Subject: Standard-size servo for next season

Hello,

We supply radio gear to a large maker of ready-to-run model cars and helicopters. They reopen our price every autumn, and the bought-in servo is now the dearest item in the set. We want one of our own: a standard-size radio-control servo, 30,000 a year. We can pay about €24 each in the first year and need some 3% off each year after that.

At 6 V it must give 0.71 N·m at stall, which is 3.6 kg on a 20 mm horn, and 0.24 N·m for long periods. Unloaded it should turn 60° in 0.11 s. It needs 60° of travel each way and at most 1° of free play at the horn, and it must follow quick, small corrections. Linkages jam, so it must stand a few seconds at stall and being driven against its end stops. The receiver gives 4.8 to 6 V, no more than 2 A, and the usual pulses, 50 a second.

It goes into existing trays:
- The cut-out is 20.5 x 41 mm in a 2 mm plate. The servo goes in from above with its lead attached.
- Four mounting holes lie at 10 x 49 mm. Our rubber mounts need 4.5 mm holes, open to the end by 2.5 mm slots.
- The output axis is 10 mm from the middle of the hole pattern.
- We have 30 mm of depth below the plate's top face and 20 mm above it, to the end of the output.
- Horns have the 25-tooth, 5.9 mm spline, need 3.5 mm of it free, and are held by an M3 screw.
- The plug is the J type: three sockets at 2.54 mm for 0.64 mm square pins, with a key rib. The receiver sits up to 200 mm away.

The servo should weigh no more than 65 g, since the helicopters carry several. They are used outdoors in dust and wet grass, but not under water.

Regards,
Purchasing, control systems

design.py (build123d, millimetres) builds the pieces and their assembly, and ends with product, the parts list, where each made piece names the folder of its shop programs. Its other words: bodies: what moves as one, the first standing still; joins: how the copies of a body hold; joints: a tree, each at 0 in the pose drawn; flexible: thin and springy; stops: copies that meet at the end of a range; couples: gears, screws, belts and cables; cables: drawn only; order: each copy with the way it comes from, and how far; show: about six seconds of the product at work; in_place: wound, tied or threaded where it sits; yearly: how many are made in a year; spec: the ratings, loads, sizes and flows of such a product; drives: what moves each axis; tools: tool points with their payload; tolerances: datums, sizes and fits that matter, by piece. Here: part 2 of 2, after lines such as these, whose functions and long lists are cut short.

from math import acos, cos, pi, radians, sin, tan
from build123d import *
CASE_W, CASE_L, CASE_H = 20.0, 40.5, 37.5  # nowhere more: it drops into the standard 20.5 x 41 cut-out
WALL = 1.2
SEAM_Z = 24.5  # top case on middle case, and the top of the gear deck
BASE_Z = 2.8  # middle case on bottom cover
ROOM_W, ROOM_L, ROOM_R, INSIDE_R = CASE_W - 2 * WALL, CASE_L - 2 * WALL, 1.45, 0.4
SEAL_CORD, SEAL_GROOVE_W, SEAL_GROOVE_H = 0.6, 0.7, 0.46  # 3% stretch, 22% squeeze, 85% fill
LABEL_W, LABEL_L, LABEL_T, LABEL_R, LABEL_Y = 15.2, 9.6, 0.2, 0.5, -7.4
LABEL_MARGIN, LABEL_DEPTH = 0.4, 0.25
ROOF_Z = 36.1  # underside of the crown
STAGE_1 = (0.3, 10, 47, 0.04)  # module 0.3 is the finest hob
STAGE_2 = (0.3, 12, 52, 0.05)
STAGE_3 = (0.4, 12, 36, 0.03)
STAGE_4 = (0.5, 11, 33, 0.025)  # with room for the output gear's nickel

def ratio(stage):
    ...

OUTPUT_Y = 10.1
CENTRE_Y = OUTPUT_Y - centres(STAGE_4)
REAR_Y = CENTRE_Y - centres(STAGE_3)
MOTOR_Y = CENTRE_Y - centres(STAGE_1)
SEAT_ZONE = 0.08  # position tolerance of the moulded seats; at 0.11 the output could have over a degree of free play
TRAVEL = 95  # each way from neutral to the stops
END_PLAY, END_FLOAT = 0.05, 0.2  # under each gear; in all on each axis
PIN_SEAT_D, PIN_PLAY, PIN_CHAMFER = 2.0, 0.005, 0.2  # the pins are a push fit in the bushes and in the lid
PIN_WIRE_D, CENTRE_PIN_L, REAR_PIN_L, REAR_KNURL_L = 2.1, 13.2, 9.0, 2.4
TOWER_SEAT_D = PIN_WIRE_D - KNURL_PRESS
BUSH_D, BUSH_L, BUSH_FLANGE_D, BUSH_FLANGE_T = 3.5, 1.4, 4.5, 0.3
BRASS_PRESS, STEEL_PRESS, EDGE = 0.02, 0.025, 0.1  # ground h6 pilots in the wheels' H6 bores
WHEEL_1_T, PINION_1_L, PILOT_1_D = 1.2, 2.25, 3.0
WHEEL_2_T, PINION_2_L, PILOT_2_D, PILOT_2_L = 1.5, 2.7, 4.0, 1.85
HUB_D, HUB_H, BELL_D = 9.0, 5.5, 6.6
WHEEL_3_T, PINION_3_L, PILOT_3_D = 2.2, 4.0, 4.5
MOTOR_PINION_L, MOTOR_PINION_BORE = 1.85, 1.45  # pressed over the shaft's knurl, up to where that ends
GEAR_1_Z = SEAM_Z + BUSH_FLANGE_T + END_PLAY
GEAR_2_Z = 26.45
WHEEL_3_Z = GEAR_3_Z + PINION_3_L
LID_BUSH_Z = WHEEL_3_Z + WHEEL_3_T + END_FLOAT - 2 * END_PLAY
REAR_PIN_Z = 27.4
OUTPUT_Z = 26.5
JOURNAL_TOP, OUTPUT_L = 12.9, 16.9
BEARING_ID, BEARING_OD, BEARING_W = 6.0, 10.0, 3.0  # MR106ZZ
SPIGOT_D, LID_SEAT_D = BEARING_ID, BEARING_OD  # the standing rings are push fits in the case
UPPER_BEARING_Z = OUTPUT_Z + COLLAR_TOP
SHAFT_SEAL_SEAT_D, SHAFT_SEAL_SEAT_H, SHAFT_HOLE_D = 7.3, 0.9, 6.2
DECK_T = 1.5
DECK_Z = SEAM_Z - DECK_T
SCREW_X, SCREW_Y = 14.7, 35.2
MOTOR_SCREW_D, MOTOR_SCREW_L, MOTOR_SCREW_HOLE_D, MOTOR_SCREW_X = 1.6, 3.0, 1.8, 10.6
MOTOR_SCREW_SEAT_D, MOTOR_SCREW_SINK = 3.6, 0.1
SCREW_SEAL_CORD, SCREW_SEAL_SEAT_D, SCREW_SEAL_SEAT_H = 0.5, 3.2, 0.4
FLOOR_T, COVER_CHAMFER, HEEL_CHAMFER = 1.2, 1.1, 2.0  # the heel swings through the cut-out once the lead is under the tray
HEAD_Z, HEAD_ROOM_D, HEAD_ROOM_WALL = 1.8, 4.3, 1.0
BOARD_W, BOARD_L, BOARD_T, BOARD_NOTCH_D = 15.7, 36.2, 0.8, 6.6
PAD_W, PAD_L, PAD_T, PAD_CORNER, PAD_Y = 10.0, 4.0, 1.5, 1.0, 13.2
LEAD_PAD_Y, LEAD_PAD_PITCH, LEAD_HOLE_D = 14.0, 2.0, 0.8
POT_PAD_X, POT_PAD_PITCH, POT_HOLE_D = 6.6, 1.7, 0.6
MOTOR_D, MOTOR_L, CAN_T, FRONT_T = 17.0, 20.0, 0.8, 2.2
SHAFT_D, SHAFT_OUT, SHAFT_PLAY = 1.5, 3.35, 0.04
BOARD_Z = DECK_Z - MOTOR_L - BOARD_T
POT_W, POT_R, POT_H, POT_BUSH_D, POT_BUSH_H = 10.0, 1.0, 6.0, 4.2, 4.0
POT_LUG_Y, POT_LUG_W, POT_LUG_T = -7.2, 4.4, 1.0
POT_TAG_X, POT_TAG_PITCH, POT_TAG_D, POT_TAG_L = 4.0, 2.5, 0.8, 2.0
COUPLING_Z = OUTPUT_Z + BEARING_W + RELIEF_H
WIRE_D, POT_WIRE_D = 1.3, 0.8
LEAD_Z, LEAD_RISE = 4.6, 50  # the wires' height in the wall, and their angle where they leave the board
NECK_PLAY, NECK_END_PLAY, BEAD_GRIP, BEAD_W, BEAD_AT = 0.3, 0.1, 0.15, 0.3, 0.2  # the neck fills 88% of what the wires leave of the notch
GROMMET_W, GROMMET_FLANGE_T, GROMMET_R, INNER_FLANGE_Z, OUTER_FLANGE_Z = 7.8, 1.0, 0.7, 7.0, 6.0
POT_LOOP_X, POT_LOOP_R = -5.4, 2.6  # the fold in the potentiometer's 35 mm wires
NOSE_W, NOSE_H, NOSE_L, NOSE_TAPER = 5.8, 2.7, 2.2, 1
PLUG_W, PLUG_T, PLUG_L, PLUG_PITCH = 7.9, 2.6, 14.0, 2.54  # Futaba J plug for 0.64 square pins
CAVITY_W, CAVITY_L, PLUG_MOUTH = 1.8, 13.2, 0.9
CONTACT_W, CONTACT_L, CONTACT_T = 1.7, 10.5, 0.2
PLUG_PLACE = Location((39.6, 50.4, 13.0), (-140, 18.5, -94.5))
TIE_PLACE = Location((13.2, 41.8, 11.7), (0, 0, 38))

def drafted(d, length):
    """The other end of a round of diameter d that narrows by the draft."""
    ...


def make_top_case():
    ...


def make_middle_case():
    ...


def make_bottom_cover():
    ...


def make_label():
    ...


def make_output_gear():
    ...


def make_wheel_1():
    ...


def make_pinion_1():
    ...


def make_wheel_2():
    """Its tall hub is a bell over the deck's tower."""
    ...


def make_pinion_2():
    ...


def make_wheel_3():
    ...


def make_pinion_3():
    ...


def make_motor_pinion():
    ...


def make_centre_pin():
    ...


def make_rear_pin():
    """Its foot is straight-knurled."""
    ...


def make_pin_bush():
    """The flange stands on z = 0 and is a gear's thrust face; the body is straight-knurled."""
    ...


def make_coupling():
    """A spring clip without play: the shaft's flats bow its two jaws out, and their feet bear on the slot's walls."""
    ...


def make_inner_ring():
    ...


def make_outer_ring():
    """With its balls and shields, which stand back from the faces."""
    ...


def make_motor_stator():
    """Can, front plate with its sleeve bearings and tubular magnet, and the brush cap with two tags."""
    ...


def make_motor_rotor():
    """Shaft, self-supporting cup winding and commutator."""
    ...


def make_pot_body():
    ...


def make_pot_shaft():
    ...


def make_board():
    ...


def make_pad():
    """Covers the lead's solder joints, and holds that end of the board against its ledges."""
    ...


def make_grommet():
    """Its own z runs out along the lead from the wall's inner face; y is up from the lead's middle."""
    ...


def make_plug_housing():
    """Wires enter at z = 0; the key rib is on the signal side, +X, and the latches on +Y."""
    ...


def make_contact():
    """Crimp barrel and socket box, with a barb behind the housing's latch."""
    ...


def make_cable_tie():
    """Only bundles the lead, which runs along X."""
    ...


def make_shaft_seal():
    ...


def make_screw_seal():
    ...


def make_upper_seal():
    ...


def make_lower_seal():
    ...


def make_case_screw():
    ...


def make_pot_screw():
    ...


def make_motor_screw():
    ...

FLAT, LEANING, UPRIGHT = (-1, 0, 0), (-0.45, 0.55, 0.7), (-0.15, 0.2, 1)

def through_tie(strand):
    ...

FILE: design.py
# The white wire from the grommet to the plug, folded into five strands under the tie
HANK = [
    ((-1, 29.5, 6.5), FLAT), ((1.5, 35, 10), LEANING), ((7, 39, 12.5), LEANING), through_tie(1),
    ((22, 50.5, 14), UPRIGHT), ((28.5, 55.5, 14), UPRIGHT), ((32.5, 58, 12.5), UPRIGHT), ((35, 56, 12), UPRIGHT),
    ((32.5, 53, 11.5), UPRIGHT), ((25.5, 50, 12), UPRIGHT), ((20, 47.5, 13), UPRIGHT), through_tie(0),
    ((8, 37.5, 11.5), UPRIGHT), ((3, 32, 12), UPRIGHT), ((0.5, 26.5, 12.5), UPRIGHT), ((-3, 24, 12.5), UPRIGHT),
    ((-6.5, 26, 12.5), UPRIGHT), ((-5, 30.5, 12.5), UPRIGHT), ((-0.5, 35, 13), UPRIGHT), ((5.5, 39.5, 13), UPRIGHT), through_tie(2),
    ((21, 51.5, 14.5), UPRIGHT), ((28, 57, 16), UPRIGHT), ((32.5, 58.5, 16.5), UPRIGHT), ((35, 56, 16.5), (-0.5, 0.1, 0.85)),
    ((33, 52.5, 16), (-0.45, 0.3, 0.85)), ((28, 49.5, 15), UPRIGHT), ((21.5, 46, 14), UPRIGHT), through_tie(-1),
    ((7, 35.5, 14.5), LEANING), ((4, 30, 15.5), (-0.8, 0.3, 0.5)), ((3, 25.5, 15), FLAT), ((3.5, 23, 11.5), FLAT),
    ((4.5, 25.5, 8), FLAT), ((6.5, 31, 8.5), (-0.9, 0.2, 0.4)), ((9, 35.5, 11), LEANING), through_tie(-2),
    ((22, 45, 14), LEANING), ((30, 47.5, 16.5), (-0.2, 0.75, 0.6)), ((35.5, 49.5, 17), (-0.1, 0.8, 0.6)),
]


def lead_wire(core, finish):
    """Core -1 is the signal, 0 plus, 1 ground: from its hole in the board to its contact in the plug. The three are one ribbon"""
    inlet = (PLUG_PLACE * Pos(-core * PLUG_PITCH, 0, 0)).position
    crimp = (PLUG_PLACE * Pos(-core * PLUG_PITCH, 0, CAVITY_L - CONTACT_L + WIRE_D)).position
    inward = tuple((crimp - inlet).normalized())
    nose = Vector(core * WIRE_D, CASE_L / 2 + NECK_END_PLAY + GROMMET_FLANGE_T + NOSE_L, LEAD_Z)
    path = [nose, *(Vector(at) - Vector(edge).normalized() * (core + 1) * WIRE_D for at, edge in HANK), inlet]
    loose = [["case", tuple(b), tuple(((b - a).normalized() + (c - b).normalized()).normalized())] for a, b, c in zip(path, path[1:], path[2:])]
    return {"d": WIRE_D, "finish": finish, "through": [
        ["case", (core * LEAD_PAD_PITCH, LEAD_PAD_Y, BOARD_Z + BOARD_T), (0, 1, tan(radians(LEAD_RISE)))],
        ["case", (core * WIRE_D, GROMMET_Y - NECK_END_PLAY - GROMMET_FLANGE_T, LEAD_Z), (0, 1, 0)],
        ["case", tuple(nose), (0, 1, 0)], *loose, ["case", tuple(inlet), inward], ["case", tuple(crimp), inward]]}


def pot_wire(tag, finish):
    """Long enough for the board to be soldered beside the case; it folds under the potentiometer as the board goes in."""
    r, tag_z, board_top = POT_LOOP_R, DECK_Z - POT_H - POT_TAG_L, BOARD_Z + BOARD_T
    tag_y, hole_y = OUTPUT_Y + tag * POT_TAG_PITCH, OUTPUT_Y + tag * POT_PAD_PITCH
    down, out, back = (0, 0, -1), (-1, 0, 0), (1, 0, 0)
    return {"d": POT_WIRE_D, "finish": finish, "through": [
        ["case", (POT_TAG_X, tag_y, tag_z), down], ["case", (POT_TAG_X - r, tag_y, tag_z - r), out],
        ["case", (POT_LOOP_X, hole_y, tag_z - r), out], ["case", (POT_LOOP_X - r, hole_y, tag_z - 2 * r), down],
        ["case", (POT_LOOP_X, hole_y, tag_z - 3 * r), back], ["case", (POT_PAD_X - r, hole_y, tag_z - 3 * r), back],
        ["case", (POT_PAD_X, hole_y, tag_z - 4 * r), down], ["case", (POT_PAD_X, hole_y, board_top), down]]}


def tooth_toward_motor(y, z):
    return Location((0, y, z), (0, 0, -90))


def gap_toward_output(y, z, teeth):
    return Location((0, y, z), (0, 0, 90 + 180 / teeth))


FLIP = Rot(180, 0, 0)
CORNERS = [(x * SCREW_X / 2, y * SCREW_Y / 2) for x in (-1, 1) for y in (-1, 1)]
GROMMET_Y = drafted(ROOM_L, LEAD_Z - BASE_Z) / 2

if __name__ == "__main__":
    inner_ring, outer_ring, bush, contact = make_inner_ring(), make_outer_ring(), make_pin_bush(), make_contact()
    case_screw, screw_seal, motor_screw = make_case_screw(), make_screw_seal(), make_motor_screw()
    assembly = Compound(children=[
        Location() * make_middle_case(),  # Middle case-1
        Location() * make_top_case(),  # Top case-1
        Location() * make_bottom_cover(),  # Bottom cover-1
        Location((0, LABEL_Y, CASE_H - LABEL_DEPTH)) * make_label(),  # Label-1
        Location((0, OUTPUT_Y, OUTPUT_Z), (0, 0, 90)) * make_output_gear(),  # Output gear-1
        Location((0, OUTPUT_Y, COUPLING_Z)) * make_coupling(),  # Coupling-1
        Location((0, CENTRE_Y, WHEEL_3_Z), (0, 0, 90)) * FLIP * make_pinion_3(),  # Third pinion-1
        tooth_toward_motor(CENTRE_Y, WHEEL_3_Z) * make_wheel_3(),  # Third wheel-1
        gap_toward_output(REAR_Y, GEAR_2_Z + HUB_H, STAGE_3[1]) * make_pinion_2(),  # Second pinion-1
        gap_toward_output(REAR_Y, GEAR_2_Z, STAGE_2[2]) * make_wheel_2(),  # Second wheel-1
        tooth_toward_motor(CENTRE_Y, GEAR_1_Z + WHEEL_1_T) * make_pinion_1(),  # First pinion-1
        tooth_toward_motor(CENTRE_Y, GEAR_1_Z) * make_wheel_1(),  # First wheel-1
        gap_toward_output(MOTOR_Y, DECK_Z + SHAFT_OUT - MOTOR_PINION_L, STAGE_1[1]) * make_motor_pinion(),  # Motor pinion-1
        Location((0, CENTRE_Y, DECK_Z)) * make_centre_pin(),  # Centre pin-1
        Location((0, REAR_Y, REAR_PIN_Z)) * make_rear_pin(),  # Rear pin-1
        Location((0, CENTRE_Y, SEAM_Z)) * bush,  # Pin bush-1
        Location((0, CENTRE_Y, LID_BUSH_Z + BUSH_FLANGE_T)) * FLIP * bush,  # Pin bush-2
        *[Location((0, OUTPUT_Y, z)) * inner_ring for z in (OUTPUT_Z, UPPER_BEARING_Z)],  # Bearing inner ring
        *[Location((0, OUTPUT_Y, z)) * outer_ring for z in (OUTPUT_Z, UPPER_BEARING_Z)],  # Bearing outer ring
        Location((0, MOTOR_Y, DECK_Z)) * make_motor_stator(),  # Motor stator-1
        Location((0, MOTOR_Y, DECK_Z)) * make_motor_rotor(),  # Motor rotor-1
        *[Location((x * MOTOR_SCREW_X / 2, MOTOR_Y, SEAM_Z - MOTOR_SCREW_SINK)) * motor_screw for x in (-1, 1)],  # Motor screw
        Location((0, OUTPUT_Y, DECK_Z)) * make_pot_body(),  # Potentiometer body-1
        Location((0, OUTPUT_Y, DECK_Z)) * make_pot_shaft(),  # Potentiometer shaft-1
        Location((0, OUTPUT_Y + POT_LUG_Y, DECK_Z - POT_H)) * FLIP * make_pot_screw(),  # Potentiometer screw-1
        Location((0, 0, BOARD_Z)) * make_board(),  # Amplifier board-1
        Location((0, PAD_Y, FLOOR_T)) * make_pad(),  # Insulating pad-1
        Location((0, GROMMET_Y, LEAD_Z), (-90, 0, 180)) * make_grommet(),  # Lead grommet-1
        Location((0, OUTPUT_Y, UPPER_BEARING_Z + BEARING_W + END_FLOAT + SHAFT_SEAL_SEAT_H / 2)) * make_shaft_seal(),  # Shaft seal-1
        Location((0, 0, SEAM_Z - SEAL_GROOVE_H / 2)) * make_upper_seal(),  # Upper case seal-1
        Location((0, 0, BASE_Z + SEAL_GROOVE_H / 2)) * make_lower_seal(),  # Lower case seal-1
        *[Location((x, y, HEAD_Z + SCREW_SEAL_SEAT_H / 2)) * screw_seal for x, y in CORNERS],  # Screw seal
        *[Location((x, y, HEAD_Z)) * FLIP * case_screw for x, y in CORNERS],  # Case screw
        PLUG_PLACE * make_plug_housing(),  # Plug housing-1
        *[PLUG_PLACE * Pos(k * PLUG_PITCH, 0, 0) * contact for k in (-1, 0, 1)],  # Plug contact
        TIE_PLACE * make_cable_tie(),  # Cable tie-1
    ])

MOTOR = "coreless DC motor 17 x 20 mm, 6 V, 3.3 ohm, 16700 rpm, 5.6 mN m stall, 1.5 mm shaft with a straight-knurled end"
POT = "rotary potentiometer 5 kohm, 200 deg, 10 mm, flatted 3 mm shaft"
CASE_SEAL = "O-ring NBR 70, 33.5 x 0.6, stretched into its groove"
BEARING = "ball bearing MR106ZZ 6x10x3"
PLUG = "servo lead plug, Futaba J, supply 6 V 3 A and signal, 3 gilt crimp contacts at 2.54 mm"
ABOVE, BELOW = [0, 0, 1], [0, 0, -1]


def spindle(name, y):
    return {"name": name, "type": "hinge", "on": "case", "moves": name, "at": [0, y, SEAM_Z], "axis": ABOVE}


def put(copies, way=None, travel=0):
    return {"put": copies, "from": way, "travel": travel} if way else {"put": copies}


def seat(y, z, d):
    return {"at": [0, y, z], "d": d, "position": SEAT_ZONE}


def bore(z, size):
    return {"features": [{"at": [0, 0, z], "size": size}]}


def numbered(name, count):
    return [f"{name}-{k + 1}" for k in range(count)]


product = {
    "name": "Standard-size coreless RC servo, 0.71 N m",
    "yearly": 30000,
    "pieces": {
        "Top case": {"folder": "top_case", "material": "PA6-GF30", "finish": "#1c1d24 plastic"},
        "Middle case": {"folder": "middle_case", "material": "PA6-GF30", "finish": "#1c1d24 plastic"},
        "Bottom cover": {"folder": "bottom_cover", "material": "PA6-GF30", "finish": "#1c1d24 plastic"},
        "Label": {"folder": "label", "material": "PET", "finish": "#d9bf6e plastic"},  # metallised and self-adhesive
        "Output gear": {"folder": "output_gear", "material": "case-hardening steel 16MnCr5", "finish": "nickel"},  # MIM-8620
        # The 42CrMo4 gears are cut from bar that is sold hardened and tempered, 33 HRC, so their bores stay as reamed.
        # Their flanks endure 800 MPa and first yield at 1500; stages 2, 3 and 4 see 480, 615 and 700 rated, and 830, 1060 and 1200 at stall.
        "Third pinion": {"folder": "pinion_3", "material": "alloy steel 42CrMo4", "finish": "steel"},
        "Second pinion": {"folder": "pinion_2", "material": "alloy steel 42CrMo4", "finish": "steel"},
        "First pinion": {"folder": "pinion_1", "material": "alloy steel 42CrMo4", "finish": "steel"},
        "Third wheel": {"folder": "wheel_3", "material": "alloy steel 42CrMo4", "finish": "steel"},
        "Second wheel": {"folder": "wheel_2", "material": "alloy steel 42CrMo4", "finish": "steel"},
        "First wheel": {"folder": "wheel_1", "material": "brass C360", "finish": "brass"},
        "Motor pinion": {"folder": "motor_pinion", "material": "brass C360", "finish": "brass"},
        "Centre pin": {"folder": "centre_pin", "material": "bearing steel 100Cr6", "finish": "steel"},
        "Rear pin": {"folder": "rear_pin", "material": "bearing steel 100Cr6", "finish": "steel"},
        "Pin bush": {"folder": "pin_bush", "material": "brass C360", "finish": "brass"},
        "Coupling": {"folder": "coupling", "material": "acetal (POM)", "finish": "white plastic", "flexible": True},
        "Amplifier board": {"folder": "board", "material": "FR4", "finish": "green"},
        "Insulating pad": {"folder": "pad", "material": "foam", "finish": "dark grey foam"},  # closed-cell polyurethane, self-adhesive
        "Lead grommet": {"folder": "grommet", "material": "rubber NBR", "finish": "black rubber"},
        "Motor stator": {"bought": MOTOR, "material": "steel", "finish": "zinc steel", "grams": 16, "threads": [
            {"male": False, "d": MOTOR_SCREW_D, "pitch": 0.35, "from": [x * MOTOR_SCREW_X / 2, 0, 0], "to": [x * MOTOR_SCREW_X / 2, 0, EDGE - FRONT_T]}
            for x in (-1, 1)]},
        "Motor rotor": {"bought": MOTOR, "material": "steel", "finish": "copper", "grams": 2.5},
        "Potentiometer body": {"bought": POT, "material": "PBT-GF30", "finish": "black plastic", "grams": 0.9},
        "Potentiometer shaft": {"bought": POT, "material": "acetal (POM)", "finish": "grey plastic", "grams": 0.3},
        "Bearing inner ring": {"bought": BEARING, "material": "bearing steel 100Cr6", "finish": "steel", "grams": 0.2},
        "Bearing outer ring": {"bought": BEARING, "material": "bearing steel 100Cr6", "finish": "steel", "grams": 0.5},
        "Case screw": {"bought": "TAPPING 2x30"},
        "Potentiometer screw": {"bought": "TAPPING 2x7"},
        "Motor screw": {"bought": "ISO7045 M1.6x3"},  # with a thread-locking patch
        "Shaft seal": {"bought": "ORING 5.8x0.8", "material": "rubber NBR"},
        "Screw seal": {"bought": "ORING 2x0.5", "material": "rubber NBR"},
        "Upper case seal": {"bought": CASE_SEAL, "material": "rubber NBR", "finish": "red rubber", "grams": 0.04},
        "Lower case seal": {"bought": CASE_SEAL, "material": "rubber NBR", "finish": "red rubber", "grams": 0.04},
        "Plug housing": {"bought": PLUG, "material": "PA6", "finish": "#26262b plastic", "grams": 0.2},
        "Plug contact": {"bought": PLUG, "material": "phosphor bronze", "finish": "gold", "grams": 0.07},
        "Cable tie": {"bought": "cable tie 2.5 mm, cut short", "material": "PA6", "finish": "black plastic", "grams": 0.1},
    },
    "bodies": {
        "case": ["Middle case-1"],
        "output": ["Output gear-1", "Coupling-1", "Potentiometer shaft-1", "Bearing outer ring-1", "Bearing inner ring-2"],
        "gear 3": ["Third wheel-1", "Third pinion-1"],
        "gear 2": ["Second wheel-1", "Second pinion-1"],
        "gear 1": ["First wheel-1", "First pinion-1"],
        "rotor": ["Motor rotor-1", "Motor pinion-1"],
    },
    # The centre pin and three of the four bearing rings are push fits, shut in, and come out by hand; gears and pins run in grease
    "joins": [
        ["Third pinion-1", "Third wheel-1", "press"], ["Second pinion-1", "Second wheel-1", "press"],
        ["First pinion-1", "First wheel-1", "press"], ["Motor pinion-1", "Motor rotor-1", "press"],
        ["Pin bush-1", "Middle case-1", "press"], ["Pin bush-2", "Top case-1", "press"],
        ["Rear pin-1", "Middle case-1", "press"],
        ["Bearing outer ring-1", "Output gear-1", "press"],
        ["Coupling-1", "Potentiometer shaft-1", "clamp"],
        ["Motor stator-1", "Amplifier board-1", "solder"],
        ["Label-1", "Top case-1", "glue"], ["Insulating pad-1", "Bottom cover-1", "glue"],
    ],
    "joints": [
        {**spindle("output", OUTPUT_Y), "range": [-TRAVEL, TRAVEL]},
        spindle("gear 3", CENTRE_Y), spindle("gear 2", REAR_Y), spindle("gear 1", CENTRE_Y), spindle("rotor", MOTOR_Y),
    ],
    "stops": [{"joint": "output", "at": end, "between": ["Output gear-1", "Top case-1"]} for end in (-TRAVEL, TRAVEL)],
    "couples": [
        {"follows": "gear 3", "drive": "output", "ratio": -ratio(STAGE_4), "between": ["Third pinion-1", "Output gear-1"]},
        {"follows": "gear 2", "drive": "gear 3", "ratio": -ratio(STAGE_3), "between": ["Second pinion-1", "Third wheel-1"]},
        {"follows": "gear 1", "drive": "gear 2", "ratio": -ratio(STAGE_2), "between": ["First pinion-1", "Second wheel-1"]},
        {"follows": "rotor", "drive": "gear 1", "ratio": -ratio(STAGE_1), "between": ["Motor pinion-1", "First wheel-1"]},
    ],
    # 6 V drives 1.74 A through 3.3 ohm of winding and 0.15 of lead and bridge; at 3.3 mN m/A, less friction, that is 5.6 mN m
    # 5.6 mN m x 183.3 x 0.69 = 0.71 N m at stall; 16700 rpm / 183.3 = 545 deg/s, or 0.11 s for 60 deg
    "drives": [{"joint": "output", "by": ["Motor stator-1", "Motor rotor-1"], "rated": 0.24, "peak": 0.71, "speed": 545, "brake": False}],
    # The horn is the user's, so the point is on the spline
    "tools": [{"on": "Output gear-1", "at": [0, OUTPUT_Y, OUTPUT_Z + OUTPUT_L], "payload_kg": 3.6}],
    # Rails: V+ 4.8 to 6 V, 1.8 A at stall, from the receiver by the red and black wires (24 AWG) to J1;
    #        VDD, 7 mA, filtered from V+ by R1 and C2, for the servo IC U1;
    #        VREG 2.45 V, 0.6 mA, from U1's regulator, for the potentiometer and the timing.
    # Motor: MOSFET bridge Q1 to Q4 (5 A), switched by U1; its two tags are soldered through the board at M1.
    # Potentiometer: three wires to RV1, the wiper to U1; the trimmer RV2 sets neutral. Command: the white wire to J1, then U1.
    # No brake, fan or stop button: without pulses the bridge stays off.
    "cables": [
        lead_wire(-1, "#e6e0c8 plastic"), lead_wire(0, "#c0182c plastic"), lead_wire(1, "black plastic"),
        pot_wire(1, "red plastic"), pot_wire(0, "white plastic"), pot_wire(-1, "black plastic"),
    ],
    "order": [
        put(["Middle case-1"]),
        put(["Pin bush-1"], ABOVE, 10),
        put(["Potentiometer body-1", "Potentiometer shaft-1"], BELOW, 32),
        put(["Potentiometer screw-1"], BELOW, 25),
        {"group": "motor", "steps": [put(["Motor stator-1", "Motor rotor-1"]), put(["Motor pinion-1"], ABOVE, 5)]},
        put(["@motor"], BELOW, 28),
        put(numbered("Motor screw", 2), ABOVE, 12),
        # beside the case, the lead is threaded through the free grommet, and it and the potentiometer's wires are soldered to the board
        put(["Plug housing-1", *numbered("Plug contact", 3)], ABOVE, 20),
        {"group": "amplifier", "steps": [put(["Amplifier board-1"]), put(["Lead grommet-1"], ABOVE, 8)]},
        put(["@amplifier"], BELOW, 10),
        put(["Upper case seal-1"], ABOVE, 8),
        put(["Centre pin-1", "Rear pin-1"], ABOVE, 10),
        {"group": "first gear", "steps": [put(["First wheel-1"]), put(["First pinion-1"], ABOVE, 4)]},
        put(["@first gear"], ABOVE, 14),
        {"group": "second gear", "steps": [put(["Second wheel-1"]), put(["Second pinion-1"], ABOVE, 4)]},
        put(["@second gear"], ABOVE, 14),
        {"group": "output gear", "steps": [put(["Output gear-1"]), put(["Coupling-1"], BELOW, 6),
                                           put(["Bearing inner ring-1", "Bearing outer ring-1"], BELOW, 5)]},
        put(["@output gear"], ABOVE, 14),
        {"group": "third gear", "steps": [put(["Third wheel-1"]), put(["Third pinion-1"], BELOW, 4)]},
        put(["@third gear"], ABOVE, 18),
        put(["Bearing inner ring-2", "Bearing outer ring-2"], ABOVE, 12),
        # the ring is greased, and slides over the spline and up the journal's lead-in
        put(["Shaft seal-1"], ABOVE, 8),
        {"group": "lid", "steps": [put(["Top case-1"]), put(["Pin bush-2"], BELOW, 15)]},
        put(["@lid"], ABOVE, 22),
        # neutral is trimmed from below before the cover goes on
        {"group": "cover", "steps": [put(["Bottom cover-1"]), put(["Insulating pad-1", "Lower case seal-1"], ABOVE, 8)]},
        put(["@cover"], BELOW, 8),
        put(numbered("Screw seal", 4), BELOW, 5),
        put(numbered("Case screw", 4), BELOW, 35),
        put(["Label-1"], ABOVE, 8),
        {"put": ["Cable tie-1"], "in_place": "tied"},
    ],
    "show": [
        {"move": {"output": 60}, "seconds": 1}, {"move": {"output": -60}, "seconds": 1.5},
        {"move": {"output": 90}, "seconds": 1.5}, {"move": {"output": -90}, "seconds": 1.5}, {"move": {"output": 0}, "seconds": 1},
    ],
    # The seats set the gears' centres; the wheels' and the motor pinion's bores carry the torque by their grip
    "tolerances": {
        "Top case": {"datums": [[(CASE_W - WALL) / 2, 0, SEAM_Z], [0, CENTRE_Y, LID_BUSH_Z + BUSH_L]], "features": [
            seat(OUTPUT_Y, UPPER_BEARING_Z + BEARING_W / 2, LID_SEAT_D), seat(CENTRE_Y, LID_BUSH_Z + BUSH_L, BUSH_D), seat(REAR_Y, ROOF_Z, PIN_SEAT_D)]},
        "Middle case": {"datums": [[SCREW_X / 2, 0, SEAM_Z], [0, CENTRE_Y, SEAM_Z - DECK_T / 2]], "features": [
            seat(OUTPUT_Y, OUTPUT_Z + BEARING_W / 2, SPIGOT_D), seat(CENTRE_Y, SEAM_Z - DECK_T / 2, BUSH_D), seat(REAR_Y, REAR_PIN_Z + REAR_KNURL_L / 2, TOWER_SEAT_D)]},
        "First wheel": bore(WHEEL_1_T / 2, "H6"),
        "Second wheel": bore(HUB_H - PILOT_2_L / 2, "H6"),
        "Third wheel": bore(WHEEL_3_T / 2, "H6"),
        "Motor pinion": bore(MOTOR_PINION_L / 2, "H9"),
    },
    "spec": {
        "grams": 55, "volts": 6, "mates": [["Output gear-1", "M3"]],
        "loads": [{"joint": "output", "newton_metres": 0.71}],
    },
}
